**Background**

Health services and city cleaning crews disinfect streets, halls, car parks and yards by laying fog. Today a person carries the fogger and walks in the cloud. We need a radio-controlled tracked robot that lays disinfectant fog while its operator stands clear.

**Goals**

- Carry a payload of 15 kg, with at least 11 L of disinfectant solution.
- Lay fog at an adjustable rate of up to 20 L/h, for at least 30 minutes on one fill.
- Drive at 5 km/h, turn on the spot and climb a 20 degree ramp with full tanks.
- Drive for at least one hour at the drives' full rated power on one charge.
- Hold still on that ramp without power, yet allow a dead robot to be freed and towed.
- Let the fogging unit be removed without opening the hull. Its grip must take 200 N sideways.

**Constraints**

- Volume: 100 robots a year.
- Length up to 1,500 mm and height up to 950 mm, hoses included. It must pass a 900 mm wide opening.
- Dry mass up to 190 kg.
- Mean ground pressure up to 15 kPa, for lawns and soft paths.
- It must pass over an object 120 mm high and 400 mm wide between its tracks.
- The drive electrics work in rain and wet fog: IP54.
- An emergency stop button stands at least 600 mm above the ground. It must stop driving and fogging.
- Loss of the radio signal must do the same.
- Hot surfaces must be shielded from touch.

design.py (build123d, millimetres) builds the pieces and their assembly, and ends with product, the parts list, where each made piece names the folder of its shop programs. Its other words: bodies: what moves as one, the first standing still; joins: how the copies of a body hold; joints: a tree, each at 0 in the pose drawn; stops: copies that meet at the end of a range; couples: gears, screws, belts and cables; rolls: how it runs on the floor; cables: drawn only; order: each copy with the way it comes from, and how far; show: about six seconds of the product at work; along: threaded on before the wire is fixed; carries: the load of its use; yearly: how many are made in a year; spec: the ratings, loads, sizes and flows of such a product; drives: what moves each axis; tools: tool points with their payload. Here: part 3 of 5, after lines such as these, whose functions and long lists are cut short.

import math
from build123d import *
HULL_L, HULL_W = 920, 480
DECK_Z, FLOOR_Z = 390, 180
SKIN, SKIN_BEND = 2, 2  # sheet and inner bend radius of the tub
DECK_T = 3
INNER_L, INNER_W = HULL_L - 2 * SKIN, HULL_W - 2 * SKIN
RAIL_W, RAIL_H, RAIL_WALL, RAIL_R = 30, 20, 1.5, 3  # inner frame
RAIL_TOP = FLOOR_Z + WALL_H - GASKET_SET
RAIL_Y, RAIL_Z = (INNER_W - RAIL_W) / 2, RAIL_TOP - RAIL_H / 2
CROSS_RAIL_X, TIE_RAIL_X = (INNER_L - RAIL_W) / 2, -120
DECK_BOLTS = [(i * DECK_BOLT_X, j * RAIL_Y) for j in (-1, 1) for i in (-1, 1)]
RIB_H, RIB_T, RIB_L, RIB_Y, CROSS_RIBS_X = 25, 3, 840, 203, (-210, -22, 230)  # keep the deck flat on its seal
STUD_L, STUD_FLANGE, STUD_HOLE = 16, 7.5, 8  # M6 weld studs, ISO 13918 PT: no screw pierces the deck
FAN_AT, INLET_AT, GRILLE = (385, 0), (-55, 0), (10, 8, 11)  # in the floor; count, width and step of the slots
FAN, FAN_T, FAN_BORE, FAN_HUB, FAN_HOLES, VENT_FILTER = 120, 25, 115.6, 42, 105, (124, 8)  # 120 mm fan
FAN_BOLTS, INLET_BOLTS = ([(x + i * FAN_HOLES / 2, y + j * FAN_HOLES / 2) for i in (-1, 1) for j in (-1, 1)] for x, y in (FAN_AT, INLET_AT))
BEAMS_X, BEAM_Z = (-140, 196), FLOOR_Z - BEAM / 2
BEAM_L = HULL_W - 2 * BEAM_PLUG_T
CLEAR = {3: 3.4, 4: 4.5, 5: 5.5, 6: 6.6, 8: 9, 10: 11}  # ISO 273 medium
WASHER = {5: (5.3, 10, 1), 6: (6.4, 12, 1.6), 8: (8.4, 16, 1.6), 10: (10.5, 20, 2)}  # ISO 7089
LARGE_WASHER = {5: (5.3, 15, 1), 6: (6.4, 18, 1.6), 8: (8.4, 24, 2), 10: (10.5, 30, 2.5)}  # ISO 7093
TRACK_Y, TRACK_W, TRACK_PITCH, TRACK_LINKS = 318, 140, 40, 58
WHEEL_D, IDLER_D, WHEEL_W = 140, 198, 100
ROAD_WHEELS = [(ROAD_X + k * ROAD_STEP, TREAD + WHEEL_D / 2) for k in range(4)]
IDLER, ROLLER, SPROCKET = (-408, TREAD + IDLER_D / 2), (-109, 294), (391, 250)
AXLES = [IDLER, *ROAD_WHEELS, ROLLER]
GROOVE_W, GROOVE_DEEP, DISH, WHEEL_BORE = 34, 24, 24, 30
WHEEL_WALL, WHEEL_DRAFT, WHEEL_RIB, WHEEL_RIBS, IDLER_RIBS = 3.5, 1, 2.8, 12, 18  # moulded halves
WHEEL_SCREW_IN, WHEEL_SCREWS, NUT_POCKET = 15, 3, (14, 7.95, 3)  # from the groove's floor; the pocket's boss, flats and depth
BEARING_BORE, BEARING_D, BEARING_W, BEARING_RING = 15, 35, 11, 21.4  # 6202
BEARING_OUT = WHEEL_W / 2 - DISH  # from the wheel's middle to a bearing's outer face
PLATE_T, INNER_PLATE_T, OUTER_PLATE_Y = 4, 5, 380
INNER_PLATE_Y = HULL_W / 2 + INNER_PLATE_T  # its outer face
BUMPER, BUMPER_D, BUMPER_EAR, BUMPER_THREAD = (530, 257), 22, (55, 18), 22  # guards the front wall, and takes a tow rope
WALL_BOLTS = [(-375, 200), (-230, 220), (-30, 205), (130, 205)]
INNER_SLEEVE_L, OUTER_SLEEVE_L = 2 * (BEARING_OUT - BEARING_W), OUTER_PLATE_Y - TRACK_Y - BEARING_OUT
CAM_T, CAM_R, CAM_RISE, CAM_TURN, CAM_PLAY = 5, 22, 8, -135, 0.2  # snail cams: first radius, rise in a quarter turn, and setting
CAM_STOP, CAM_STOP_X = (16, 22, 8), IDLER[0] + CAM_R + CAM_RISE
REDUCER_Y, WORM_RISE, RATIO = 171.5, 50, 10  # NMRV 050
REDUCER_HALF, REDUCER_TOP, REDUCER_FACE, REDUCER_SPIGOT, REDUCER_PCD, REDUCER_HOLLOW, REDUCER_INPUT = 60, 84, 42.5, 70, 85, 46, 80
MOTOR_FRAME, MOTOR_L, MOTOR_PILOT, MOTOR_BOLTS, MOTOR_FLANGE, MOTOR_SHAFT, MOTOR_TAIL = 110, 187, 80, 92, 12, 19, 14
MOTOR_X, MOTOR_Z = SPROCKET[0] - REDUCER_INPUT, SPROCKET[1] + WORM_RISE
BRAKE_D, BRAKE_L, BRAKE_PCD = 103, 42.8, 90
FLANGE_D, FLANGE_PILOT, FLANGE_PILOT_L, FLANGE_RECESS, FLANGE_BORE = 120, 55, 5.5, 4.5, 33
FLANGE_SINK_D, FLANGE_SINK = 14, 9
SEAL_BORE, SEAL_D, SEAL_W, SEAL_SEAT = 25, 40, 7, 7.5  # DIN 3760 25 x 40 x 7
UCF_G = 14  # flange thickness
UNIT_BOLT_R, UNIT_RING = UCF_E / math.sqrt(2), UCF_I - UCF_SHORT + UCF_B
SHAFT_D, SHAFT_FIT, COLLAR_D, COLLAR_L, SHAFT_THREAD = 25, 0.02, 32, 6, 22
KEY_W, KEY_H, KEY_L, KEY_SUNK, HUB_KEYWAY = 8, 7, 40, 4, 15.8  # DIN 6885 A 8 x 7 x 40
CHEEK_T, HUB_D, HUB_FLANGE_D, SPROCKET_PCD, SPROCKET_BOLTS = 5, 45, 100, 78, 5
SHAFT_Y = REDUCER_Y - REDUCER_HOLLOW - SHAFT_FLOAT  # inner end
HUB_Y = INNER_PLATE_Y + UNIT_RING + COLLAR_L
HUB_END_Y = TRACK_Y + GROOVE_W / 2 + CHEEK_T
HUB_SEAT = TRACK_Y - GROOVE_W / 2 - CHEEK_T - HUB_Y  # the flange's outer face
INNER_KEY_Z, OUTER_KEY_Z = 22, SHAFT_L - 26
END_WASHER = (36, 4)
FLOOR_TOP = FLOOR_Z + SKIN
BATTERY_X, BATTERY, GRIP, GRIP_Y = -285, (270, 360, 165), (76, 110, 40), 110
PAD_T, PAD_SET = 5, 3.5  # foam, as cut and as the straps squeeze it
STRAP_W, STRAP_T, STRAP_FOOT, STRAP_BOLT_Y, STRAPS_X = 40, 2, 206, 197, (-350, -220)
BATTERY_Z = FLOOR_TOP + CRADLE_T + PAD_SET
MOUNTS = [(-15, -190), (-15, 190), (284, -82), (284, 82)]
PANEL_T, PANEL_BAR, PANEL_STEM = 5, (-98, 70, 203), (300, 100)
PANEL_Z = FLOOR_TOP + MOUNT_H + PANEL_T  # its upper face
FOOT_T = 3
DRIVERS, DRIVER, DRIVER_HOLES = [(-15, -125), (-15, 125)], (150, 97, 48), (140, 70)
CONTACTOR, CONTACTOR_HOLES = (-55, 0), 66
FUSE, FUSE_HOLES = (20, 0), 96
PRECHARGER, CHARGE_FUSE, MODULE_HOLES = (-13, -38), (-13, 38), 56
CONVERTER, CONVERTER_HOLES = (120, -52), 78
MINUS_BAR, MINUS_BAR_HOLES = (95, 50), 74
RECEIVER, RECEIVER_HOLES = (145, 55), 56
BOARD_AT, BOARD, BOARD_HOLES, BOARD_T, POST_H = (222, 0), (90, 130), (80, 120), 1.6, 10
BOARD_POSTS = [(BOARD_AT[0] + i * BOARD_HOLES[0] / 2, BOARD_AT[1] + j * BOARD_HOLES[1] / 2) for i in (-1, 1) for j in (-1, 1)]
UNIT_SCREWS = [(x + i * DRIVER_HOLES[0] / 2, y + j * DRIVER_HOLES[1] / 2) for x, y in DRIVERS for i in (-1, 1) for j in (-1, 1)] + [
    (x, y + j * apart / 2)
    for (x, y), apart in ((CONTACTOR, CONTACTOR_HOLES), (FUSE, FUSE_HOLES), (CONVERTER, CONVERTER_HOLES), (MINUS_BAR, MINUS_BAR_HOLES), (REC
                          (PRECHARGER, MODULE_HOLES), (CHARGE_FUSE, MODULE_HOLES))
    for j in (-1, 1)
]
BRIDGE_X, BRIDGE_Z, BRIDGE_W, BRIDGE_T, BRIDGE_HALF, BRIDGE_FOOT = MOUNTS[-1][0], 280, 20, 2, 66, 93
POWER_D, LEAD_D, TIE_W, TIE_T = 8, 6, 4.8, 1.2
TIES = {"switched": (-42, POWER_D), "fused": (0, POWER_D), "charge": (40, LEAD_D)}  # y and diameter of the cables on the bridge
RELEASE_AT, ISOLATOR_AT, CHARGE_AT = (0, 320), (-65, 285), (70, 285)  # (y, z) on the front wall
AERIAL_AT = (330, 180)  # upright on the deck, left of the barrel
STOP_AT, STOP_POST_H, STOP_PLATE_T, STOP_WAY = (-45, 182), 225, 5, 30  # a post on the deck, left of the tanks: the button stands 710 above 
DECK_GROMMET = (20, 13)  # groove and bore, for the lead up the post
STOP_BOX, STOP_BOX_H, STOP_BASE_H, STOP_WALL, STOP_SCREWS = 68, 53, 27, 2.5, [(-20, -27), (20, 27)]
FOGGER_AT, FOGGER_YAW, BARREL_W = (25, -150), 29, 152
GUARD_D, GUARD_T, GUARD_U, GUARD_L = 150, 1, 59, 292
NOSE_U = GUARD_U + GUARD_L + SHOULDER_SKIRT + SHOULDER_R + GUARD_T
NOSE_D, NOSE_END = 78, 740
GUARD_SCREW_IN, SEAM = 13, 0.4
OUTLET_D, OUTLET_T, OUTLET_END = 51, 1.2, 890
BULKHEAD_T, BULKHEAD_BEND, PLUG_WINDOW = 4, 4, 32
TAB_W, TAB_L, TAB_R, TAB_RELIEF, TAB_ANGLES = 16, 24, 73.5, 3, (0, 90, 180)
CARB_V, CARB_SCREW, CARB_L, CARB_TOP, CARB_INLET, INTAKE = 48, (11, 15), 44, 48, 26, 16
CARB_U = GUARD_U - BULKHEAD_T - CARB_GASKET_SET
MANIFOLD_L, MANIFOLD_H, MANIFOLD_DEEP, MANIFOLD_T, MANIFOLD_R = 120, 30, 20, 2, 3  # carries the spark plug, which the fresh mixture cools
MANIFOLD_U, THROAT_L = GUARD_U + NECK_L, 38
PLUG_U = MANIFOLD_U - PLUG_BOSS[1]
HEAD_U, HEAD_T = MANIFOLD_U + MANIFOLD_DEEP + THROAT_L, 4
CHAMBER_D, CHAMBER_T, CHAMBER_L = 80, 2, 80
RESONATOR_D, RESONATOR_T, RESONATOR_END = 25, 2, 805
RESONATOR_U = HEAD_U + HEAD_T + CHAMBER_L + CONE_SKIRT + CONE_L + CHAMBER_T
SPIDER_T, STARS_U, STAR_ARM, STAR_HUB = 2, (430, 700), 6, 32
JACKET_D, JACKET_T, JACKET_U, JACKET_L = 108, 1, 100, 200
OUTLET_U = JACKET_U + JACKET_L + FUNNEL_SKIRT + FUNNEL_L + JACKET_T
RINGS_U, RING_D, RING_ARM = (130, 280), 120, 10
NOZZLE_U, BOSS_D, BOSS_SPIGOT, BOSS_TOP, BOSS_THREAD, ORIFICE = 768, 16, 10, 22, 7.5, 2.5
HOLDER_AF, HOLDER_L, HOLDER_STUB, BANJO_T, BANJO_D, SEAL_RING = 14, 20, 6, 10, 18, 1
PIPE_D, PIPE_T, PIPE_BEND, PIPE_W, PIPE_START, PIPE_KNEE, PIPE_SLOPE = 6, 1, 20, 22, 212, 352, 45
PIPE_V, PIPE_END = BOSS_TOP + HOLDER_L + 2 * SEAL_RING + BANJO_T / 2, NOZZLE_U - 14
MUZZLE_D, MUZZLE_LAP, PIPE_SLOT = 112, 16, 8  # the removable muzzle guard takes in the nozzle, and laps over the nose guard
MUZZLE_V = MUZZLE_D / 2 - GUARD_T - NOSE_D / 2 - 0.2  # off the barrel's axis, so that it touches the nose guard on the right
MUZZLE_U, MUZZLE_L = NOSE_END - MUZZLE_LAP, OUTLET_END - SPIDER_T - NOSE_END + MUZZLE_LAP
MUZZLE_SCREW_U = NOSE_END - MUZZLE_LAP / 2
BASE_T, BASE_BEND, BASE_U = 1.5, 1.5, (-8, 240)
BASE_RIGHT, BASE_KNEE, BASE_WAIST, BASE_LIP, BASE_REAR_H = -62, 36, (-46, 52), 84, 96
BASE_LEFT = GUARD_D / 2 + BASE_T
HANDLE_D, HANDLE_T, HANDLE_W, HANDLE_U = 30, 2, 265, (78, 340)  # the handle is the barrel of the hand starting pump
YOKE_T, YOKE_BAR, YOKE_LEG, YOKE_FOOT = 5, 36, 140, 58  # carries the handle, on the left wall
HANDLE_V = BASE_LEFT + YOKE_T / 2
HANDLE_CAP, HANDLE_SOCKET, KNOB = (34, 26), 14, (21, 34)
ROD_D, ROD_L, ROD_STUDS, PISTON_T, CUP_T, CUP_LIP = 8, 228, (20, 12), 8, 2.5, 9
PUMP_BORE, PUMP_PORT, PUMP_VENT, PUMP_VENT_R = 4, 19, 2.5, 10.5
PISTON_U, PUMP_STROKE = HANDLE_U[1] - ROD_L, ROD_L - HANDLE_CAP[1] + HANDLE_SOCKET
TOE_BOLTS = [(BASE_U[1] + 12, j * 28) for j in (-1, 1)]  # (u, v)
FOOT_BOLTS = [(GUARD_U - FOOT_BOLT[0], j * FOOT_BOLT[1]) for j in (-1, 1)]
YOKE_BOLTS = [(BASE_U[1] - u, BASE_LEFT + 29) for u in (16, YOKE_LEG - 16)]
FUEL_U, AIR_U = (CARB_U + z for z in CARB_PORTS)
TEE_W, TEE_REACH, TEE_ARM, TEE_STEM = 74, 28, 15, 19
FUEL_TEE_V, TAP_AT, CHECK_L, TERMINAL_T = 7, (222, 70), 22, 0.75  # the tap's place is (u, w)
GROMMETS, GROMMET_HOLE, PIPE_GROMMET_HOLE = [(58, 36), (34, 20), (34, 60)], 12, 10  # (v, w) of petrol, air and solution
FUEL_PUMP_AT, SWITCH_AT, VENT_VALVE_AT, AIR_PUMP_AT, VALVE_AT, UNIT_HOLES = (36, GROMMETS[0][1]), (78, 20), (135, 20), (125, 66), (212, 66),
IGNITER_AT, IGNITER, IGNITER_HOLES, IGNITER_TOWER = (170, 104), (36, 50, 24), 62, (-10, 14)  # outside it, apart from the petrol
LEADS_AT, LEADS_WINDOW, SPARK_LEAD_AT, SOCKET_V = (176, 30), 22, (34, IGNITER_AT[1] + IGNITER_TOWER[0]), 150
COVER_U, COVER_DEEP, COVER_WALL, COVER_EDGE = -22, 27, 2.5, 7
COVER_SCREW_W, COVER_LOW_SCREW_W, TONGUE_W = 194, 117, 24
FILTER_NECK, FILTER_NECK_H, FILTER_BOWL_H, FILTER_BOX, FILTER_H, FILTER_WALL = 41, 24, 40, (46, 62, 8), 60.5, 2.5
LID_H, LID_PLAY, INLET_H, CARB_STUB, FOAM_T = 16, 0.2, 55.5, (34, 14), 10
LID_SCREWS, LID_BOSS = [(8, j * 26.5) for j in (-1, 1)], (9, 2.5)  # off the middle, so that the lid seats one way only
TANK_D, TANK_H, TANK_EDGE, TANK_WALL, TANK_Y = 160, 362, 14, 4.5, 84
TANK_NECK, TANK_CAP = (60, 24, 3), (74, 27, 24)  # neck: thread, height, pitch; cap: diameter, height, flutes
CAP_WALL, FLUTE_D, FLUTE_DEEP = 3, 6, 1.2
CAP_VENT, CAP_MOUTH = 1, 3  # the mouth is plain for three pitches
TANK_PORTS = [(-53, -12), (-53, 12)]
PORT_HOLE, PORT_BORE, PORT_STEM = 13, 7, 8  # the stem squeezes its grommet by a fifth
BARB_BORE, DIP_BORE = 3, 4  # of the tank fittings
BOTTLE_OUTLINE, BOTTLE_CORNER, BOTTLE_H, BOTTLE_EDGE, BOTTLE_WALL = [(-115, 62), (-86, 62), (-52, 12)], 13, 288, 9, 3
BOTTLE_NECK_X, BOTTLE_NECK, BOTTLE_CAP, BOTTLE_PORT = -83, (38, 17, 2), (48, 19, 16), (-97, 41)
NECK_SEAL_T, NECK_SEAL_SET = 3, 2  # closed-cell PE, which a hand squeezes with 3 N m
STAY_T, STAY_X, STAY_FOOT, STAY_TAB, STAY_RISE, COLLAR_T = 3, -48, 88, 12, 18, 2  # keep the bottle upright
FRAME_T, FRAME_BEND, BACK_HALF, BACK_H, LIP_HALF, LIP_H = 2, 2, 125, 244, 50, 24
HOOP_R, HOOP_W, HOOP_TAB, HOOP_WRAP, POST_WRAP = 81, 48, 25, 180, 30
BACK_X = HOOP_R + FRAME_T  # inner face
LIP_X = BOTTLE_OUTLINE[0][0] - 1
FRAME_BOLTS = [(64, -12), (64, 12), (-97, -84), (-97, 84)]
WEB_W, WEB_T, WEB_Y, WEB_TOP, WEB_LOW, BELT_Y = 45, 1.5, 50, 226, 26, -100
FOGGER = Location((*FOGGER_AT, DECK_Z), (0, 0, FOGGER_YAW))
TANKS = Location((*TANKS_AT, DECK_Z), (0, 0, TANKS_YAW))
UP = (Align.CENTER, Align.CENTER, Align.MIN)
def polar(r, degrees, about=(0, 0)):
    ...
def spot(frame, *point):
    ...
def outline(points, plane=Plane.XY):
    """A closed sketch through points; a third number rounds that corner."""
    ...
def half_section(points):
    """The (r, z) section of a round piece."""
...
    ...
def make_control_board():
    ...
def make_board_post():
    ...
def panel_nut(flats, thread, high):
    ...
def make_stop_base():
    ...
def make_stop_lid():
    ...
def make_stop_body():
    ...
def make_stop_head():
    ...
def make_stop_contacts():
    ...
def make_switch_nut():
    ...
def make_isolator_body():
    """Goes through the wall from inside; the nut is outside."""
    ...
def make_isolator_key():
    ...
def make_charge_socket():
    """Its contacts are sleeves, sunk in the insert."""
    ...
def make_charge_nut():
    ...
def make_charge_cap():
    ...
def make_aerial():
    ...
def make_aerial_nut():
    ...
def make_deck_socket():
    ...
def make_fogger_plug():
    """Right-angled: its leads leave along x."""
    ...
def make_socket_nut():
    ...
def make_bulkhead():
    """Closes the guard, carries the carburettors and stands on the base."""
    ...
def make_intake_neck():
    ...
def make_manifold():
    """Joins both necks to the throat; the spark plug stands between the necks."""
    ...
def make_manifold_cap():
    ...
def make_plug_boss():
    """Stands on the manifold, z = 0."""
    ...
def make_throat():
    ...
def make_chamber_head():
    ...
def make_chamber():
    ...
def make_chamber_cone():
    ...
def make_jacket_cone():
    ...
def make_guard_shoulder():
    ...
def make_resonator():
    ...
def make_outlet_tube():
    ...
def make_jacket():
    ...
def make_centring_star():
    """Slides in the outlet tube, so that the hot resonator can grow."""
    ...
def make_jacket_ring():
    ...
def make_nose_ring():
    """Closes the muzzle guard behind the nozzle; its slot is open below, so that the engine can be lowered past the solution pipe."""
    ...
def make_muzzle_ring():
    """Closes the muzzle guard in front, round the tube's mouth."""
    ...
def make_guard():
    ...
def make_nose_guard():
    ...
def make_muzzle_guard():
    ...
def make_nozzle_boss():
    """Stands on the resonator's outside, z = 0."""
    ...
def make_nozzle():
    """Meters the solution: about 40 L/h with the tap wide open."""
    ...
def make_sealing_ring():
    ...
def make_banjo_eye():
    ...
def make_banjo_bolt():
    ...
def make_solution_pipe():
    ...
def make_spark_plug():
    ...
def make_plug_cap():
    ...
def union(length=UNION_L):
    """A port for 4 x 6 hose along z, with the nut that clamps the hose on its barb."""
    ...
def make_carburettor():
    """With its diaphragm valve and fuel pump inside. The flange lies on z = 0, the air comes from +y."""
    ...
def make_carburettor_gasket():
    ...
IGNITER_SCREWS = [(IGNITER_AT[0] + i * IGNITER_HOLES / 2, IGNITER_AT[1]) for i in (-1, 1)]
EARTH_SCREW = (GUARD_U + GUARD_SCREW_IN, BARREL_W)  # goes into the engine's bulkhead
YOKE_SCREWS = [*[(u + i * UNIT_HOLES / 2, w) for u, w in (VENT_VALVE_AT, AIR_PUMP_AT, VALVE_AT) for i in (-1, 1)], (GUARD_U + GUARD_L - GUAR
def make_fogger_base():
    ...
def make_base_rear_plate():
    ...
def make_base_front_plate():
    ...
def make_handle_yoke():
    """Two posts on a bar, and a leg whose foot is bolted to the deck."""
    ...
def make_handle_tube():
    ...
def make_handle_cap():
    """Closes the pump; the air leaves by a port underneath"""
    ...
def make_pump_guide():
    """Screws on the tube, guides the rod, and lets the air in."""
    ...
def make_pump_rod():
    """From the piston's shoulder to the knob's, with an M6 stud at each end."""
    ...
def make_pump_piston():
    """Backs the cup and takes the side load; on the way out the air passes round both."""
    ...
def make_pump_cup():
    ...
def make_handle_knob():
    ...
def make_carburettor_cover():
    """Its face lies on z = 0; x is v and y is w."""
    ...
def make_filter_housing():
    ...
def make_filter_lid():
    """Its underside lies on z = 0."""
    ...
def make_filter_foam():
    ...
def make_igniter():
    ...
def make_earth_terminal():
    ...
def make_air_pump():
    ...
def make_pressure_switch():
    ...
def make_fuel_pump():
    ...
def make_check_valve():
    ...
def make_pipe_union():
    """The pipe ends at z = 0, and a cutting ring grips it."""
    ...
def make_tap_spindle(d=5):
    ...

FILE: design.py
def make_tap_knob():
    with BuildPart() as knob:
        revolve(half_section([(0, 10), (8, 10), (8, 22, 2), (0, 22)]), axis=Axis.Z)
        add(make_tap_spindle(4.94), mode=Mode.SUBTRACT)
    return knob.part


def grommet(hole, inside, t=BASE_T, bead=1.2):
    """It is pushed in with the bead first."""
    with BuildPart() as part:
        r = hole / 2
        revolve(half_section([(inside / 2, -2), (r + 2, -2, 1), (r + 2, 0), (r, 0), (r, t), (r + bead, t), (r - 0.5, t + 2), (inside / 2, t + 2)]), axis=Axis.Z)
    return part.part


def make_hose_grommet():
    return grommet(GROMMET_HOLE, 8)


def make_deck_grommet():
    return grommet(*DECK_GROMMET, DECK_T, 0.8)


def make_pipe_grommet():
    return grommet(PIPE_GROMMET_HOLE, PIPE_D)


# ---- Tank set
def tank_body(inset):
    r, neck, low, top = TANK_D / 2 - inset, TANK_NECK[0] / 2 - inset, inset, TANK_H - inset
    with BuildPart() as body:
        revolve(half_section([(0, low), (r, low, TANK_EDGE - inset), (r, top, TANK_EDGE - inset), (neck, top, inset), (neck, TANK_H + TANK_NECK[1] + 12), (0, TANK_H + TANK_NECK[1] + 12)]), axis=Axis.Z)
    return body.part


def make_solution_tank():
    with BuildPart() as tank:
        add(tank_body(0))
        add(tank_body(TANK_WALL), mode=Mode.SUBTRACT)
        split(bisect_by=Plane.XY.offset(TANK_H + TANK_NECK[1]), keep=Keep.BOTTOM)
        with Locations(*[(*p, TANK_H) for p in TANK_PORTS]):
            bore(PORT_HOLE, 2 * TANK_WALL)
    return tank.part


def bottle_body(inset):
    corners = [(x, -y) for x, y in BOTTLE_OUTLINE] + BOTTLE_OUTLINE[::-1]
    line = beside([corners[-1], *corners, corners[0]], inset)[1:-1]
    with BuildPart() as body:
        extrude(outline([(x - BOTTLE_NECK_X, y, BOTTLE_CORNER - inset) for x, y, _ in line], Plane.XY.offset(inset)), amount=BOTTLE_H - 2 * inset, dir=(0, 0, 1))
        fillet(body.edges().group_by(Axis.Z)[0] + body.edges().group_by(Axis.Z)[-1], BOTTLE_EDGE - inset)
        neck, top, dome = BOTTLE_NECK[0] / 2 - inset, BOTTLE_H - inset, BOTTLE_H + BOTTLE_NECK[1] + 12
        revolve(half_section([(0, top - 1), (neck + 4, top - 1), (neck + 4, top), (neck, top, inset), (neck, dome), (0, dome)]), axis=Axis.Z)
    return body.part


def make_petrol_bottle():
    with BuildPart() as bottle:
        add(bottle_body(0))
        add(bottle_body(BOTTLE_WALL), mode=Mode.SUBTRACT)
        split(bisect_by=Plane.XY.offset(BOTTLE_H + BOTTLE_NECK[1]), keep=Keep.BOTTOM)
        with Locations((BOTTLE_PORT[0] - BOTTLE_NECK_X, BOTTLE_PORT[1], BOTTLE_H)):
            bore(PORT_HOLE, 2 * BOTTLE_WALL)
    return bottle.part


def screw_cap(size, neck, vent=0):
    """Its inner face lies on z = 0."""
    (d, high, flutes), (thread, _, pitch) = size, neck
    r, rim, mouth = d / 2, CAP_WALL - high, thread / 2 + 0.3
    plain = rim + CAP_MOUTH * pitch
    with BuildPart() as cap:
        revolve(half_section([(0, 0), (thread / 2, 0), (thread / 2, plain + 0.3), (mouth, plain), (mouth, rim + 0.7), (mouth + 0.7, rim), (r, rim), (r, CAP_WALL, 2), (0, CAP_WALL)]), axis=Axis.Z)
        with PolarLocations(r + FLUTE_D / 2 - FLUTE_DEEP, flutes):
            through(FLUTE_D, high)
        if vent:
            through(vent, CAP_WALL)
    return cap.part


def make_tank_cap():
    return screw_cap(TANK_CAP, TANK_NECK)


def make_bottle_cap():
    return screw_cap(BOTTLE_CAP, BOTTLE_NECK, CAP_VENT)


def make_tank_seal():
    with BuildPart() as wad:
        Cylinder(TANK_NECK[0] / 2 - 0.2, NECK_SEAL_T, align=UP)
    return wad.part


def make_bottle_seal():
    return ring(BOTTLE_NECK[0] - 0.4, BOTTLE_NECK[0] - 11, NECK_SEAL_T)


def make_tank_grommet():
    return grommet(PORT_HOLE + 0.4, PORT_BORE, TANK_WALL, 0.6)


def make_bottle_grommet():
    return grommet(PORT_HOLE + 0.4, PORT_BORE, BOTTLE_WALL, 0.6)


def tank_fitting(wall, dip=0):
    """Pushed in until its barb catches under the grommet; with a dip tube and sieve if dip is given."""
    r, catch, end = PORT_STEM / 2, -wall - 2.2, -wall - 7
    tube = [(DIP_BORE / 2, end), (DIP_BORE / 2, -dip), (4.2, -dip), (4.2, 25 - dip), (3, 25 - dip), (3, end)] if dip else []
    with BuildPart() as fitting:
        revolve(half_section([(0, end), *tube, (3.4, end), (r + 0.6, catch), (r, catch), (r, 2), (7, 2), (7, 5, 1), (0, 5)]), axis=Axis.Z)
        with Locations((0, 0, 5)):
            add(union(14))
        through(BARB_BORE, TANK_H)
    return fitting.part


def make_air_barb():
    return tank_fitting(TANK_WALL)


def make_tank_pickup():
    return tank_fitting(TANK_WALL, TANK_H - 10)


def make_bottle_pickup():
    return tank_fitting(BOTTLE_WALL, BOTTLE_H - 10)


def make_tank_frame():
    """Floor, back plate and the lip behind the bottle, folded from one blank."""
    t, back, lip = FRAME_T, BACK_X + FRAME_T, LIP_X - FRAME_T
    edge, wide = LIP_X + 6, TANK_Y + BACK_X
    side = [(lip - 1, LIP_HALF), (edge, LIP_HALF), (edge, TANK_Y + 14, 8), (-BACK_X + 12, TANK_Y + 14 + 28, 40), (-34, wide, 50), (36, wide, 50), (BACK_X - 8, BACK_HALF), (back + 1, BACK_HALF)]
    with BuildPart() as frame:
        extrude(folded([(lip, LIP_H), (lip, 0), (back, 0), (back, BACK_H)], t, FRAME_BEND, Plane.XZ), amount=wide, both=True)
        extrude(outline([(p[0], -p[1], *p[2:]) for p in side] + side[::-1]), amount=BACK_H, dir=(0, 0, 1), mode=Mode.INTERSECT)
        fillet(frame.edges().filter_by(Axis.X).group_by(Axis.Z)[-1], 6)
        with Locations(*FRAME_BOLTS):
            through(STUD_HOLE, t)
        with BuildSketch(Plane.YZ.offset(BACK_X)):
            with Locations(*WEB_BOLTS):
                Circle(CLEAR[5] / 2)
            with Locations((0, BACK_H / 2)):
                RectangleRounded(2 * BACK_HALF - 110, BACK_H - 130, 20)
        extrude(amount=t, mode=Mode.SUBTRACT)
    return frame.part


def make_bottle_stay():
    """Stands between the tanks; the bottle's collar drops over its tab."""
    top = BOTTLE_H + STAY_RISE
    with BuildPart() as stay:
        extrude(outline([(0, 0), (STAY_FOOT, 0), (STAY_TAB, BOTTLE_H - STAY_RISE), (STAY_TAB, top, 4), (0, top, 4)]), amount=STAY_T, dir=(0, 0, 1))
    return stay.part


def make_bottle_collar():
    """Lies on the bottle's shoulder, under the cap."""
    tab = STAY_X + STAY_TAB / 2 - BOTTLE_NECK_X
    with BuildPart() as collar:
        with BuildSketch():
            Circle(BOTTLE_CAP[0] / 2)
            RectangleRounded(tab + STAY_TAB, 14, 4, align=(Align.MIN, Align.CENTER))
            Circle(BOTTLE_NECK[0] / 2 + 0.5, mode=Mode.SUBTRACT)
            with Locations((tab, 0)):
                Rectangle(STAY_TAB + 1.5, STAY_T + 1, mode=Mode.SUBTRACT)
        extrude(amount=COLLAR_T)
    return collar.part


def hoop(side):
    """Band and post round one tank, about the tank's axis; side -1 is the right one."""
    inner, outer, high = HOOP_R, HOOP_R + FRAME_T, BACK_H - FRAME_T
    with BuildPart() as band:
        with BuildSketch(Plane.XZ):
            with Locations((inner, high - HOOP_W)):
                Rectangle(FRAME_T, HOOP_W, align=Align.MIN)
        revolve(axis=Axis.Z, revolution_arc=HOOP_WRAP - POST_WRAP)
        with BuildSketch(Plane.XZ.rotated((0, 0, HOOP_WRAP - POST_WRAP))):
            with Locations((inner, 0)):
                Rectangle(FRAME_T, high, align=Align.MIN)
        revolve(axis=Axis.Z, revolution_arc=POST_WRAP)
        with Locations((inner, 0, high)):
            Box(FRAME_T, HOOP_TAB, HOOP_W, align=(Align.MIN, Align.MAX, Align.MAX))
        fillet(band.edges().filter_by(GeomType.LINE).sort_by_distance((*polar(inner + FRAME_T / 2, HOOP_WRAP), high))[0], 8)
        if side < 0:
            mirror(about=Plane.XZ, mode=Mode.REPLACE)
    return band.part


def make_left_hoop():
    return hoop(1)


def make_right_hoop():
    return hoop(-1)


WEB_BOLTS = [(-WEB_Y, WEB_TOP), (-WEB_Y, WEB_LOW), (WEB_Y, WEB_TOP), (WEB_Y, WEB_LOW), (BELT_Y, WEB_LOW)]  # (y, z)
WEB_X = BACK_X + FRAME_T + WEB_T / 2


def webbing(stations, bolts, width=WEB_W):
    """A slack strap through (x, y, z, heading of its width in plan); its ends lie flat on the back plate."""
    points = [Vector(*s[:3]) for s in stations]
    with BuildPart() as strap:
        for k, s in enumerate(stations):
            flat = s[0] == WEB_X
            along = Vector(0, 0, -1 if k == 0 else 1) if flat else points[min(k + 1, len(points) - 1)] - points[max(k - 1, 0)]
            across = Vector(*polar(1, s[3]), 0)
            with BuildSketch(Plane(origin=points[k], x_dir=across, z_dir=along - across * along.dot(across))):
                Rectangle(width, WEB_T)
        loft(ruled=True)
        for y, z in bolts:
            end = min((p for p in points if abs(p.X - WEB_X) < 0.01), key=lambda p: abs(p.Z - z))
            with Locations((WEB_X, y, end.Z)):
                Box(WEB_T, width, z + 14 - end.Z, align=UP)
            with Locations(facing((WEB_X, y, z), (1, 0, 0))):
                through(CLEAR[5], WEB_T)
    return strap.part


def draped(rows, steps=4):
    """Stations on a smooth line through rows."""
    rows, out = [rows[0], *rows, rows[-1]], []
    for a, b, c, d in zip(rows, rows[1:], rows[2:], rows[3:]):
        for t in (k / steps for k in range(steps)):
            out.append(tuple(q + t * ((r - p) / 2 + t * (p - 2.5 * q + 2 * r - s / 2 + t * ((s - p) / 2 + 1.5 * (q - r)))) for p, q, r, s in zip(a, b, c, d)))
    return out + [rows[-1]]


def make_right_strap():
    y = -WEB_Y
    rows = [(90, y, 203, 90), (112, y, 181, 72), (140, y + 2, 146, 42), (168, y + 6, 106, 32), (191, y + 12, 68, 36), (197, y + 18, 34, 52), (178, y + 24, 8, 76), (140, y + 16, 3, 90), (104, y + 2, 3, 90), (90, y, 7, 90)]
    return webbing([(WEB_X, y, WEB_TOP - 12, 90), *draped(rows), (WEB_X, y, WEB_LOW - 12, 90)], WEB_BOLTS[:2])


def make_left_strap():
    y = WEB_Y
    rows = [(90, y, 203, 90), (136, y + 3, 186, 90), (182, y + 5, 157, 86), (220, y + 6, 134, 84), (252, y + 6, 104, 84), (270, y + 4, 56, 88), (252, y, 12, 90), (200, y - 4, 3, 90), (150, y - 2, 3, 90), (106, y, 3, 90), (90, y, 7, 90)]
    return webbing([(WEB_X, y, WEB_TOP - 12, 90), *draped(rows), (WEB_X, y, WEB_LOW - 12, 90)], WEB_BOLTS[2:4])


def make_belt_strap():
    """The waist belt's short end with its ladder lock, which lies on the deck."""
    with BuildPart() as belt:
        extrude(folded([(WEB_X - WEB_T / 2, WEB_LOW + 14), (WEB_X - WEB_T / 2, 2), (104, 2)], WEB_T, 5, Plane.XZ.offset(-BELT_Y)), amount=12.5, both=True)
        with BuildSketch():
            with Locations((118, BELT_Y)):
                RectangleRounded(36, 34, 5)
                with GridLocations(13, 0, 2, 1):
                    Rectangle(8, 26, mode=Mode.SUBTRACT)
        extrude(amount=6)
        with Locations(facing((WEB_X, *WEB_BOLTS[4]), (1, 0, 0))):
            through(CLEAR[5], WEB_T)
    return belt.part


# ---- Standard parts
def screw(d, length, head, key):
    """head: its (r, z) section; key: the socket's width across flats."""
    tip, top = min(0.12 * d, 0.6), max(p[1] for p in head)
    with BuildPart() as part:
        revolve(half_section([(0, -length), (d / 2 - tip, -length), (d / 2, tip - length), (d / 2, 0), *head, (0, top)]), axis=Axis.Z)
        with BuildSketch(Plane.XY.offset(top)):
            RegularPolygon(key / 2, 6, major_radius=False)
        extrude(amount=-0.55 * top, mode=Mode.SUBTRACT)
    return part.part


def make_cap_screw(d, length):  # ISO 4762
    head, key = {4: (7, 3), 5: (8.5, 4), 6: (10, 5), 8: (13, 6), 10: (16, 8)}[d]
    return screw(d, length, [(head / 2, 0), (head / 2, 0.9 * d), (head / 2 - 0.09 * d, d)], key)


def make_button_screw(d, length):  # ISO 7380
    head, key = {3: (5.7, 2), 4: (7.6, 2.5), 5: (9.5, 3), 6: (10.5, 4), 8: (14, 5)}[d]
    return screw(d, length, [(head / 2, 0), (head / 2, 0.3 * d, 0.2 * d), (0.6 * key, 0.55 * d)], key)


def make_tapping_screw(d, length):
    with BuildPart() as part:
        revolve(half_section([(0, -length), (0.1 * d, -length), (d / 2, 0.8 * d - length), (d / 2, 0), (0.95 * d, 0), (0.95 * d, 0.83 * d, 0.4 * d), (0, 0.83 * d)]), axis=Axis.Z)
        with Locations(Pos(0, 0, 0.83 * d), Location((0, 0, 0.83 * d), (0, 0, 90))):
            Box(d, 0.2 * d, d, mode=Mode.SUBTRACT)
    return part.part


def make_washer(d):
    return ring(WASHER[d][1], WASHER[d][0], WASHER[d][2])


def make_large_washer(d):
    return ring(LARGE_WASHER[d][1], LARGE_WASHER[d][0], LARGE_WASHER[d][2])


def make_lock_nut(d):  # ISO 10511
    flats, high, top = {4: (7, 3.2, 5), 5: (8, 4.7, 6.2), 6: (10, 5.2, 7), 8: (13, 6.8, 9.2)}[d]
    with BuildPart() as nut:
        add(hexagon(flats, 0, high))
        with Locations((0, 0, high)):
            Cone(0.47 * flats, 0.4 * flats, top - high, align=UP)
        through(d, top)
    return nut.part


def make_weld_stud():
    with BuildPart() as stud:
        revolve(half_section([(0, 0), (STUD_FLANGE / 2, 0), (STUD_FLANGE / 2, 1), (3, 1), (3, STUD_L - 0.6), (2.4, STUD_L), (0, STUD_L)]), axis=Axis.Z)
    return stud.part


# ---- Places
SIDES = (-1, 1)  # right, left


def outward(side, at, y, turn=0):
    """On an axis across the hull, z pointing away from the middle."""
    return facing((at[0], side * y, at[1]), (0, side, 0), (1, 0, 0)) * Rot(0, 0, -side * turn)


def inward(side, at, y):
    return facing((at[0], side * y, at[1]), (0, -side, 0), (1, 0, 0))


def upright(side, y, t, at=(0, 0), turn=0):
    """A plate drawn in side view, between y and y + t on that side."""
    return facing((at[0], y + t if side > 0 else -y, at[1]), (0, -1, 0), (1, 0, 0)) * Rot(0, 0, turn)


def forward(x, y, z):
    return facing((x, y, z), (1, 0, 0), (0, 1, 0))


def backward(x, y, z):
    return facing((x, y, z), (-1, 0, 0), (0, -1, 0))


def under(x, y, z):
    return Location((x, y, z), (180, 0, 0))


def barrel(u, v=0, w=BARREL_W):
    return FOGGER * forward(u, v, w)


def barrel_back(u, v=0, w=BARREL_W):
    return FOGGER * backward(u, v, w)


def leftward(u, v, w=BARREL_W):
    return FOGGER * facing((u, v, w), (0, 1, 0), (-1, 0, 0))


def rightward(u, v, w=BARREL_W):
    return FOGGER * facing((u, v, w), (0, -1, 0), (1, 0, 0))


def front(at, out=0):
    return forward(HULL_L / 2 + out, *at)


def front_inside(at):
    return backward(INNER_L / 2, *at)


def halves(side, at):
    """The inner and the outer half of a wheel; the inner one holds the nuts."""
    return inward(side, at, TRACK_Y) * Rot(0, 0, 180), outward(side, at, TRACK_Y)


def pump(u):
    return barrel(u, HANDLE_V, HANDLE_W)


def pump_back(u):
    return barrel_back(u, HANDLE_V, HANDLE_W)


def on_wall(at):
    return rightward(at[0], GUARD_D / 2, at[1])


def drive(side, y):
    return outward(side, SPROCKET, y, SPROCKET_TURN)


def filter_at(side, up=0):
    return FOGGER * Pos(CARB_U - CARB_INLET, side * CARB_V, BARREL_W + CARB_TOP + up)


DECK_UNDER = DECK_Z - DECK_T
BRAKE_X = MOTOR_X - MOTOR_L
STOP_Z = DECK_Z + STOP_POST_H + STOP_PLATE_T
STOP = Pos(*STOP_AT, STOP_Z + STOP_BOX_H)
W6, W8, W10 = (WASHER[d][2] for d in (6, 8, 10))
UNIT_BOLT_PLACES = [polar(UNIT_BOLT_R, a, SPROCKET) for a in range(0, 360, 90)]
STRAP_BOLTS = [(x, j * STRAP_BOLT_Y) for x in STRAPS_X for j in SIDES]
INNER_BOLT_Y = [HULL_W / 2 - CAM_T, *[HULL_W / 2] * len(ROAD_WHEELS), INNER_W / 2]  # under each axle's inner washer
OUTER_BOLT_Y = [OUTER_PLATE_Y + PLATE_T + t for t in (LARGE_WASHER[8][2], *[W8] * len(AXLES[1:]))]
CAM_STOP_AT = (CAM_STOP_X, IDLER[1] + 5)

WHEEL_BOLTS = [(s, polar(wheel_screw_r(IDLER_D if a == IDLER else WHEEL_D), 180 + 360 * k / WHEEL_SCREWS, a)) for s in SIDES for a in AXLES for k in range(WHEEL_SCREWS)]
DECK_STUDS = [(FOGGER, p, BASE_T) for p in TOE_BOLTS] + [(FOGGER, p, YOKE_T) for p in YOKE_BOLTS] + [(TANKS, p, FRAME_T) for p in FRAME_BOLTS]  # frame, place and what the nut clamps
NUT_SEATS = [frame * Pos(*p, t) for frame, p, t in DECK_STUDS] + [FOGGER * Pos(*p, BASE_T + BULKHEAD_T) for p in FOOT_BOLTS]
TEES = [FOGGER * facing((BASE_U[0], FUEL_TEE_V, TEE_W), (1, 0, 0), (0, 0, -1)), rightward(AIR_U, GUARD_D / 2, TEE_W)]  # petrol, starting air
TANK_TOP, BOTTLE_TOP = FRAME_T + TANK_H, FRAME_T + BOTTLE_H
NOZZLE_V = BOSS_TOP + SEAL_RING
REAR_PLATE_U = BASE_U[0] - BASE_T
TAP_V = BASE_WAIST[0] + BASE_T
PUMP_OUTLET = (HANDLE_U[0] + HANDLE_CAP[1] - PUMP_PORT, HANDLE_V, HANDLE_W - HANDLE_CAP[0] / 2)
YOKE_V = BASE_LEFT + YOKE_T  # its outer face

if __name__ == "__main__":
    long_rail, cross_rail, cross_member, member_plug = make_long_rail(), make_cross_rail(), make_cross_member(), make_member_plug()
    inner_plate, outer_plate, track, road_half, idler_half = make_inner_plate(), make_outer_plate(), make_track(), make_wheel_half(), make_idler_half()
    axle, inner_sleeve, outer_sleeve, inner_ring, outer_ring = make_axle(), make_inner_sleeve(), make_outer_sleeve(), make_bearing_inner_ring(), make_bearing_outer_ring()
    m8x20, washer6, washer8, washer10, large10 = make_cap_screw(8, 20), make_washer(6), make_washer(8), make_washer(10), make_large_washer(10)
    m8x25, m8x55, m10x40, m5x50, m4x50, m5x16, m10x20 = (make_cap_screw(*size) for size in ((8, 25), (8, 55), (10, 40), (5, 50), (4, 50), (5, 16), (10, 20)))
    m6x12, m6x8, m4x8, m4x10, m4x12, m5x12, m3x6 = (make_button_screw(*size) for size in ((6, 12), (6, 8), (4, 8), (4, 10), (4, 12), (5, 12), (3, 6)))
    nut8, nut6, nut5, nut4, key, end_washer, stud = make_lock_nut(8), make_lock_nut(6), make_lock_nut(5), make_lock_nut(4), make_key(), make_end_washer(), make_weld_stud()
    bearings = [outward(s, a, TRACK_Y + y) for s in SIDES for a in AXLES for y in (-BEARING_OUT, BEARING_OUT - BEARING_W)]
    assembly = Compound(children=[
        Pos(0, 0, FLOOR_Z) * make_tub(),  # Tub-1
        forward(-HULL_L / 2, 0, FLOOR_Z) * make_rear_wall(),  # Rear wall-1
        forward(INNER_L / 2, 0, FLOOR_Z) * make_front_wall(),  # Front wall-1
        *[Pos(0, s * RAIL_Y, RAIL_Z) * long_rail for s in SIDES],  # Long rail
        *[Location((i * CROSS_RAIL_X, 0, RAIL_Z), (180, 0, 90)) * cross_rail for i in SIDES],  # Cross rail
        Location((TIE_RAIL_X, 0, RAIL_Z - RAIL_H), (180, 0, 90)) * make_tie_rail(),  # Tie rail-1
        *[Location((x, 0, BEAM_Z), (180, 0, 90)) * cross_member for x in BEAMS_X],  # Cross member
        *[outward(s, (x, BEAM_Z), BEAM_L / 2) * member_plug for s in SIDES for x in BEAMS_X],  # Member plug
        *[Pos(*p, RAIL_TOP) * make_deck_boss() for p in DECK_BOLTS],  # Deck boss
        Pos(0, 0, RAIL_TOP) * make_deck_gasket(),  # Deck gasket-1
        Pos(0, 0, DECK_UNDER) * make_deck(),  # Deck-1
        *[Pos(0, s * RIB_Y, DECK_UNDER) * make_long_rib() for s in SIDES],  # Long rib
        *[Location((x, 0, DECK_UNDER), 90) * make_cross_rib() for x in CROSS_RIBS_X],  # Cross rib
        *[Location((spot(FOGGER, *p)[0], 0, DECK_UNDER), 90) * make_yoke_rib() for p in YOKE_BOLTS],  # Yoke rib
        *[Pos(*p, DECK_Z) * make_cap_screw(8, 16) for p in DECK_BOLTS],  # Deck bolt
        *[frame * Pos(*p) * stud for frame, p, _ in DECK_STUDS],  # Deck stud
        *[place * washer6 for place in NUT_SEATS],  # Stud washer
        *[place * Pos(0, 0, W6) * nut6 for place in NUT_SEATS],  # Stud nut
        *[under(*p, FLOOR_Z) * make_vent_filter() for p in (FAN_AT, INLET_AT)],  # Vent filter
        Pos(*FAN_AT, FLOOR_TOP) * make_fan_frame(),  # Fan frame-1
        Pos(*FAN_AT, FLOOR_TOP) * make_fan_rotor(),  # Fan rotor-1
        *[under(*p, FLOOR_Z - VENT_FILTER[1]) * make_cap_screw(4, 45) for p in FAN_BOLTS],  # Fan screw
        *[under(*p, FLOOR_Z - VENT_FILTER[1]) * make_cap_screw(4, 20) for p in INLET_BOLTS],  # Inlet screw
        *[Pos(*p, FLOOR_TOP + t) * nut4 for bolts, t in ((FAN_BOLTS, FAN_T), (INLET_BOLTS, 0)) for p in bolts],  # Vent nut
        *[upright(s, HULL_W / 2, INNER_PLATE_T) * inner_plate for s in SIDES],  # Inner plate
        *[upright(s, OUTER_PLATE_Y, PLATE_T) * outer_plate for s in SIDES],  # Outer plate
        *[outward(s, p, INNER_PLATE_Y) * m8x20 for s in SIDES for p in WALL_BOLTS],  # Wall bolt
        *[inward(s, p, INNER_W / 2) * nut8 for s in SIDES for p in WALL_BOLTS],  # Wall nut
        *[outward(s, (x, BEAM_Z), INNER_PLATE_Y) * make_cap_screw(10, 16) for s in SIDES for x in BEAMS_X],  # Member bolt
        outward(1, BUMPER, 0) * make_bumper(),  # Bumper-1
        *[outward(s, BUMPER, INNER_PLATE_Y) * m10x20 for s in SIDES],  # Bumper bolt
        *[upright(s, HULL_W / 2 - CAM_STOP[2], CAM_STOP[2], CAM_STOP_AT) * make_cam_stop() for s in SIDES],  # Inner stop
        *[upright(s, OUTER_PLATE_Y - CAM_STOP[2], CAM_STOP[2], CAM_STOP_AT) * make_cam_stop() for s in SIDES],  # Outer stop
        *[upright(s, HULL_W / 2 - CAM_T, CAM_T, IDLER, CAM_TURN) * make_inner_cam() for s in SIDES],  # Inner cam
        *[upright(s, OUTER_PLATE_Y - CAM_T, CAM_T, IDLER, CAM_TURN) * make_outer_cam() for s in SIDES],  # Outer cam
        *[outward(s, IDLER, INNER_PLATE_Y, CAM_TURN) * make_idler_axle() for s in SIDES],  # Idler axle
        *[outward(s, a, INNER_PLATE_Y) * axle for s in SIDES for a in AXLES[1:]],  # Axle
        *[inward(s, a, y) * large10 for s in SIDES for a, y in zip(AXLES, INNER_BOLT_Y)],  # Inner washer
        *[inward(s, a, y - LARGE_WASHER[10][2]) * m10x20 for s in SIDES for a, y in zip(AXLES, INNER_BOLT_Y)],  # Inner bolt
        *[outward(s, IDLER, OUTER_PLATE_Y + PLATE_T) * make_large_washer(8) for s in SIDES],  # Idler washer
        *[outward(s, a, OUTER_PLATE_Y + PLATE_T) * washer8 for s in SIDES for a in AXLES[1:]],  # Outer washer
        *[outward(s, a, y) * m8x20 for s in SIDES for a, y in zip(AXLES, OUTER_BOLT_Y)],  # Outer bolt
        *[place * idler_half for s in SIDES for place in halves(s, IDLER)],  # Idler half
        *[place * road_half for s in SIDES for a in AXLES[1:] for place in halves(s, a)],  # Wheel half
        *[outward(s, p, TRACK_Y + WHEEL_WALL) * m5x16 for s, p in WHEEL_BOLTS],  # Wheel screw
        *[inward(s, p, TRACK_Y - WHEEL_WALL) * nut5 for s, p in WHEEL_BOLTS],  # Wheel nut
        *[place * outer_ring for place in bearings],  # Bearing outer ring
        *[place * inner_ring for place in bearings],  # Bearing inner ring
        *[inward(s, a, TRACK_Y + INNER_SLEEVE_L / 2) * inner_sleeve for s in SIDES for a in AXLES],  # Inner sleeve
        *[inward(s, IDLER, OUTER_PLATE_Y - CAM_T) * make_idler_sleeve() for s in SIDES],  # Idler sleeve
        *[inward(s, a, OUTER_PLATE_Y) * outer_sleeve for s in SIDES for a in AXLES[1:]],  # Outer sleeve
        *[upright(s, TRACK_Y, 0) * track for s in SIDES],  # Track
        *[upright(s, REDUCER_Y, 0, SPROCKET) * make_reducer_housing() for s in SIDES],  # Reducer housing
        *[drive(s, REDUCER_Y) * make_reducer_wheel() for s in SIDES],  # Reducer wheel
        *[forward(MOTOR_X, s * REDUCER_Y, MOTOR_Z) * make_reducer_worm() for s in SIDES],  # Reducer worm
        *[forward(MOTOR_X, s * REDUCER_Y, MOTOR_Z) * make_motor_stator() for s in SIDES],  # Motor stator
        *[forward(MOTOR_X, s * REDUCER_Y, MOTOR_Z) * make_motor_rotor() for s in SIDES],  # Motor rotor
        *[backward(MOTOR_X - MOTOR_FLANGE, s * REDUCER_Y + i * MOTOR_BOLTS / 2, MOTOR_Z + k * MOTOR_BOLTS / 2) * m8x25 for s in SIDES for i in SIDES for k in SIDES],  # Motor bolt
        *[backward(BRAKE_X, s * REDUCER_Y, MOTOR_Z) * make_brake_body() for s in SIDES],  # Brake body
        *[backward(BRAKE_X, s * REDUCER_Y, MOTOR_Z) * make_brake_disc() for s in SIDES],  # Brake disc
        *[backward(BRAKE_X, s * REDUCER_Y, MOTOR_Z) * Rot(0, 0, 90 - 90 * s) * make_brake_lever() for s in SIDES],  # Brake lever
        *[backward(BRAKE_X, s * REDUCER_Y, MOTOR_Z) * Rot(0, 0, 90 - 90 * s) * make_brake_switch() for s in SIDES],  # Brake switch
        front(RELEASE_AT) * make_release_body(),  # Release body-1
        front(RELEASE_AT) * make_release_handle(),  # Release handle-1
        *[backward(BRAKE_X - BRAKE_L, *polar(BRAKE_PCD / 2, a, (s * REDUCER_Y, MOTOR_Z))) * m5x50 for s in SIDES for a in (90, 210, 330)],  # Brake screw
        *[outward(s, SPROCKET, REDUCER_Y + REDUCER_FACE) * make_drive_flange() for s in SIDES],  # Drive flange
        *[outward(s, polar(REDUCER_PCD / 2, a, SPROCKET), INNER_W / 2 - FLANGE_SINK) * m8x25 for s in SIDES for a in range(45, 360, 90)],  # Flange screw
        *[inward(s, SPROCKET, INNER_W / 2 + FLANGE_PILOT_L - SEAL_SEAT + SEAL_W) * make_shaft_seal() for s in SIDES],  # Shaft seal
        *[outward(s, SPROCKET, INNER_PLATE_Y, 45) * make_ucf_housing() for s in SIDES],  # Flange bearing housing
        *[outward(s, SPROCKET, INNER_PLATE_Y, 45) * make_ucf_outer_ring() for s in SIDES],  # Flange bearing insert
        *[drive(s, INNER_PLATE_Y) * make_ucf_inner_ring() for s in SIDES],  # Flange bearing ring
        *[outward(s, p, INNER_PLATE_Y + UCF_G) * washer10 for s in SIDES for p in UNIT_BOLT_PLACES],  # Bearing washer
        *[outward(s, p, INNER_PLATE_Y + UCF_G + W10) * m10x40 for s in SIDES for p in UNIT_BOLT_PLACES],  # Bearing bolt
        *[drive(s, SHAFT_Y) * make_drive_shaft() for s in SIDES],  # Drive shaft
        *[drive(s, SHAFT_Y + z) * Pos(SHAFT_D / 2 - KEY_SUNK, 0, 0) * key for s in SIDES for z in (INNER_KEY_Z, OUTER_KEY_Z)],  # Key
        *[place * end_washer for s in SIDES for place in (inward(s, SPROCKET, SHAFT_Y), outward(s, SPROCKET, HUB_END_Y))],  # End washer
        *[place * Pos(0, 0, END_WASHER[1]) * m8x20 for s in SIDES for place in (inward(s, SPROCKET, SHAFT_Y), outward(s, SPROCKET, HUB_END_Y))],  # End bolt
        *[drive(s, HUB_Y) * make_sprocket_hub() for s in SIDES],  # Sprocket hub
        *[drive(s, TRACK_Y - GROOVE_W / 2) * make_sprocket_wheel() for s in SIDES],  # Sprocket wheel
        *[drive(s, y) * make_sprocket_cheek() for s in SIDES for y in (HUB_Y + HUB_SEAT, HUB_END_Y - CHEEK_T)],  # Sprocket cheek
        *[drive(s, HUB_END_Y) * Pos(*polar(SPROCKET_PCD / 2, 360 * k / SPROCKET_BOLTS)) * m8x55 for s in SIDES for k in range(SPROCKET_BOLTS)],  # Sprocket bolt
        Pos(BATTERY_X, 0, FLOOR_TOP) * make_battery_cradle(),  # Battery cradle-1
        Pos(BATTERY_X, 0, BATTERY_Z - PAD_SET) * make_battery_pad(),  # Battery pad-1
        Pos(BATTERY_X, 0, BATTERY_Z) * make_battery(),  # Battery-1
        *[Pos(x, 0, FLOOR_TOP) * make_battery_strap() for x in STRAPS_X],  # Battery strap
        *[Pos(*p, FLOOR_TOP + STRAP_T) * m6x12 for p in STRAP_BOLTS],  # Strap screw
        *[under(*p, FLOOR_Z) * nut6 for p in STRAP_BOLTS],  # Strap nut
        *[Pos(*p, FLOOR_TOP) * make_rubber_mount() for p in MOUNTS],  # Rubber mount
        *[under(*p, FLOOR_Z) * m6x8 for p in MOUNTS],  # Mount screw
        Pos(0, 0, PANEL_Z - PANEL_T) * make_electronics_plate(),  # Electronics plate-1
        *[Pos(*p, PANEL_Z) * m6x12 for p in MOUNTS[:2]],  # Plate screw
        Pos(BRIDGE_X, 0, PANEL_Z) * make_cable_bridge(),  # Cable bridge-1
        *[Pos(*p, PANEL_Z + BRIDGE_T) * make_button_screw(6, 14) for p in MOUNTS[2:]],  # Bridge screw
        *[Pos(BRIDGE_X, y, BRIDGE_Z) * make_power_tie() for y, d in TIES.values() if d == POWER_D],  # Power tie
        *[Pos(BRIDGE_X, y, BRIDGE_Z) * make_lead_tie() for y, d in TIES.values() if d == LEAD_D],  # Lead tie
        *[Pos(*p, PANEL_Z) * make_motor_driver() for p in DRIVERS],  # Motor driver
        Pos(*CONTACTOR, PANEL_Z) * make_contactor(),  # Contactor-1
        Pos(*FUSE, PANEL_Z) * make_fuse_holder(),  # Fuse holder-1
        Pos(*PRECHARGER, PANEL_Z) * make_precharger(),  # Precharger-1
        Pos(*CHARGE_FUSE, PANEL_Z) * make_charge_fuse(),  # Charge fuse-1
        Pos(*CONVERTER, PANEL_Z) * make_converter(),  # Converter-1
        Pos(*MINUS_BAR, PANEL_Z) * make_minus_bar(),  # Minus bar-1
        Pos(*RECEIVER, PANEL_Z) * make_receiver(),  # Receiver-1
        *[Pos(*p, PANEL_Z + FOOT_T) * m4x8 for p in UNIT_SCREWS],  # Unit screw
        *[Pos(*p, PANEL_Z) * make_board_post() for p in BOARD_POSTS],  # Board post
        Pos(*BOARD_AT, PANEL_Z + POST_H) * make_control_board(),  # Control board-1
        *[Pos(*p, PANEL_Z + POST_H + BOARD_T) * m3x6 for p in BOARD_POSTS],  # Board screw
        facing((*STOP_AT, DECK_Z + STOP_POST_H / 2), (1, 0, 0), (0, 0, 1)) * make_stop_post(),  # Stop post-1
        Pos(*STOP_AT, DECK_UNDER) * make_deck_grommet(),  # Deck grommet-1
        Pos(*STOP_AT, STOP_Z - STOP_PLATE_T) * make_stop_plate(),  # Stop plate-1
        Pos(*STOP_AT, STOP_Z) * make_stop_base(),  # Stop base-1
        *[Pos(*STOP_AT, STOP_Z + STOP_WALL) * Pos(*p) * m4x8 for p in STOP_SCREWS],  # Stop screw
        STOP * Rot(180, 0, 0) * make_stop_lid(),  # Stop lid-1
        STOP * make_stop_body(),  # Stop body-1
        STOP * make_stop_head(),  # Stop head-1
        STOP * make_stop_contacts(),  # Stop contacts-1
        *[place * make_switch_nut() for place in (STOP * under(0, 0, -STOP_WALL), front(ISOLATOR_AT))],  # Switch nut
        front(ISOLATOR_AT) * make_isolator_body(),  # Isolator body-1
        front(ISOLATOR_AT) * make_isolator_key(),  # Isolator key-1
        front(CHARGE_AT, -SKIN) * make_charge_socket(),  # Charge socket-1
        front(CHARGE_AT) * make_charge_nut(),  # Charge nut-1
        front(CHARGE_AT) * make_charge_cap(),  # Charge cap-1
        Pos(*AERIAL_AT, DECK_Z) * make_aerial(),  # Aerial-1
        under(*AERIAL_AT, DECK_UNDER) * make_aerial_nut(),  # Aerial nut-1
        FOGGER * Pos(LEADS_AT[0], SOCKET_V) * make_deck_socket(),  # Deck socket-1
        FOGGER * Location((LEADS_AT[0], SOCKET_V), -90) * make_fogger_plug(),  # Fogger plug-1
        FOGGER * under(LEADS_AT[0], SOCKET_V, -DECK_T) * make_socket_nut(),  # Socket nut-1
        FOGGER * make_fogger_base(),  # Fogger base-1
        barrel(REAR_PLATE_U, 0, 0) * make_base_rear_plate(),  # Base rear plate-1
        barrel(BASE_U[1], 0, 0) * make_base_front_plate(),  # Base front plate-1
        *[FOGGER * Pos(*p, BASE_T) * stud for p in FOOT_BOLTS],  # Base stud
        FOGGER * make_handle_yoke(),  # Handle yoke-1
        pump(HANDLE_U[0] + HANDLE_CAP[1] - HANDLE_SOCKET) * make_handle_tube(),  # Handle tube-1
        pump_back(HANDLE_U[0] + HANDLE_CAP[1]) * make_handle_cap(),  # Handle cap-1
        FOGGER * under(*PUMP_OUTLET) * make_check_valve(),  # Pump valve-1
        pump(HANDLE_U[1] - HANDLE_CAP[1]) * make_pump_guide(),  # Pump guide-1
        pump(PISTON_U) * make_pump_rod(),  # Pump rod-1
        pump_back(PISTON_U) * make_pump_piston(),  # Pump piston-1
        pump_back(PISTON_U - PISTON_T) * make_pump_cup(),  # Pump cup-1
        pump_back(PISTON_U - PISTON_T - CUP_T) * make_large_washer(6),  # Cup washer-1
        pump_back(PISTON_U - PISTON_T - CUP_T - LARGE_WASHER[6][2]) * nut6,  # Cup nut-1
        pump(HANDLE_U[1]) * make_handle_knob(),  # Handle knob-1
        barrel(GUARD_U) * make_bulkhead(),  # Bulkhead-1
        *[barrel(GUARD_U, s * CARB_V) * make_intake_neck() for s in SIDES],  # Intake neck
        barrel(MANIFOLD_U + MANIFOLD_DEEP / 2) * make_manifold(),  # Manifold-1
        *[FOGGER * facing((MANIFOLD_U + MANIFOLD_DEEP / 2, s * MANIFOLD_L / 2, BARREL_W), (0, s, 0), (0, 0, 1)) * make_manifold_cap() for s in SIDES],  # Manifold cap
        barrel_back(MANIFOLD_U) * make_plug_boss(),  # Plug boss-1
        barrel(MANIFOLD_U + MANIFOLD_DEEP) * make_throat(),  # Throat-1
        barrel(HEAD_U) * make_chamber_head(),  # Chamber head-1
        barrel(HEAD_U + HEAD_T) * make_chamber(),  # Chamber-1
        barrel_back(RESONATOR_U - CHAMBER_T) * make_chamber_cone(),  # Chamber cone-1
        barrel(RESONATOR_U) * make_resonator(),  # Resonator-1
        *[barrel(u) * make_centring_star() for u in STARS_U],  # Centring star
        leftward(NOZZLE_U, RESONATOR_D / 2) * make_nozzle_boss(),  # Nozzle boss-1
        barrel(JACKET_U) * make_jacket(),  # Jacket-1
        *[barrel(u) * make_jacket_ring() for u in RINGS_U],  # Jacket ring
        barrel_back(OUTLET_U - JACKET_T) * make_jacket_cone(),  # Jacket cone-1
        barrel(OUTLET_U) * make_outlet_tube(),  # Outlet tube-1
        barrel(GUARD_U) * make_guard(),  # Guard-1
        barrel_back(NOSE_U - GUARD_T) * make_guard_shoulder(),  # Guard shoulder-1
        barrel(NOSE_U) * make_nose_guard(),  # Nose guard-1
        barrel(NOSE_END) * make_nose_ring(),  # Nose ring-1
        barrel(MUZZLE_U, MUZZLE_V) * make_muzzle_guard(),  # Muzzle guard-1
        barrel(OUTLET_END - SPIDER_T, MUZZLE_V) * make_muzzle_ring(),  # Muzzle ring-1
        rightward(MUZZLE_SCREW_U, MUZZLE_V - MUZZLE_D / 2) * m4x8,  # Muzzle screw-1
        *[barrel(GUARD_U + GUARD_SCREW_IN) * facing((*polar(GUARD_D / 2, a), 0), (*polar(1, a), 0)) * m4x8 for a in TAB_ANGLES[1:]],  # Guard screw
        *[place * panel_nut(7, 4, 3.2) for place in (rightward(YOKE_SCREWS[-1][0], math.sqrt((GUARD_D / 2 - GUARD_T) ** 2 - 3.5 ** 2)), leftward(MUZZLE_SCREW_U, -math.sqrt((NOSE_D / 2 - GUARD_T) ** 2 - 3.5 ** 2)))],  # Guard nut
        *[leftward(u, YOKE_V, w) * m4x12 for u, w in YOKE_SCREWS],  # Yoke screw
        leftward(EARTH_SCREW[0], YOKE_V) * Rot(0, 0, 180) * make_earth_terminal(),  # Earth terminal-1
        leftward(EARTH_SCREW[0], YOKE_V + TERMINAL_T) * make_button_screw(4, 16),  # Earth screw-1
        *[leftward(NOZZLE_U, v) * make_sealing_ring() for v in (BOSS_TOP, NOZZLE_V + HOLDER_L, PIPE_V + BANJO_T / 2)],  # Sealing ring
        leftward(NOZZLE_U, NOZZLE_V) * make_nozzle(),  # Nozzle-1
        leftward(NOZZLE_U, PIPE_V) * make_banjo_eye(),  # Banjo eye-1
        leftward(NOZZLE_U, PIPE_V + BANJO_T / 2 + SEAL_RING) * make_banjo_bolt(),  # Banjo bolt-1
        FOGGER * Pos(0, PIPE_V, 0) * make_solution_pipe(),  # Solution pipe-1
        barrel(PIPE_START, PIPE_V, PIPE_W) * make_pipe_union(),  # Pipe union-1
        *[place * make_pipe_grommet() for place in (barrel_back(BASE_U[1] + BASE_T, PIPE_V, PIPE_W), rightward(SPARK_LEAD_AT[0], BASE_LEFT, SPARK_LEAD_AT[1]))],  # Pipe grommet
        *[place * make_hose_grommet() for place in (*[barrel(REAR_PLATE_U, *p) for p in GROMMETS], rightward(LEADS_AT[0], BASE_LEFT, LEADS_AT[1]))],  # Hose grommet
        barrel_back(PLUG_U) * make_spark_plug(),  # Spark plug-1
        barrel_back(PLUG_U) * make_plug_cap(),  # Plug cap-1
        *[barrel(CARB_U, s * CARB_V) * make_carburettor_gasket() for s in SIDES],  # Carburettor gasket
        *[barrel(CARB_U, s * CARB_V) * make_carburettor() for s in SIDES],  # Carburettor
        *[barrel_back(CARB_U - CARB_L, s * CARB_V + k * CARB_SCREW[0], BARREL_W + k * CARB_SCREW[1]) * m4x50 for s in SIDES for k in SIDES],  # Carburettor screw
        *[filter_at(s) * make_filter_housing() for s in SIDES],  # Filter housing
        *[filter_at(s, FILTER_BOWL_H) * make_filter_foam() for s in SIDES],  # Filter foam
        *[filter_at(s, FILTER_H) * make_filter_lid() for s in SIDES],  # Filter lid
        *[filter_at(s, FILTER_H) * Pos(*p) * make_tapping_screw(2.9, 9.5) for s in SIDES for p in LID_SCREWS],  # Lid screw
        *[filter_at(s, CARB_STUB[1] / 2) * backward(-FILTER_NECK / 2, 0, 0) * m4x10 for s in SIDES],  # Filter screw
        barrel(COVER_U, 0, 0) * make_carburettor_cover(),  # Carburettor cover-1
        *[barrel_back(COVER_U + 5, s * CARB_V, COVER_SCREW_W) * make_button_screw(5, 35) for s in SIDES],  # Cover screw
        barrel_back(COVER_U + 5, 0, COVER_LOW_SCREW_W) * make_tapping_screw(3.9, 13),  # Chin screw-1
        FOGGER * facing((IGNITER_AT[0], YOKE_V, IGNITER_AT[1]), (0, 1, 0), (0, 0, 1)) * make_igniter(),  # Igniter-1

        *[leftward(u, YOKE_V + FOOT_T, w) * m4x8 for u, w in IGNITER_SCREWS],  # Igniter screw
        on_wall(AIR_PUMP_AT) * make_air_pump(),  # Air pump-1
        on_wall(SWITCH_AT) * make_pressure_switch(),  # Pressure switch-1
        on_wall(FUEL_PUMP_AT) * make_fuel_pump(),  # Fuel pump-1
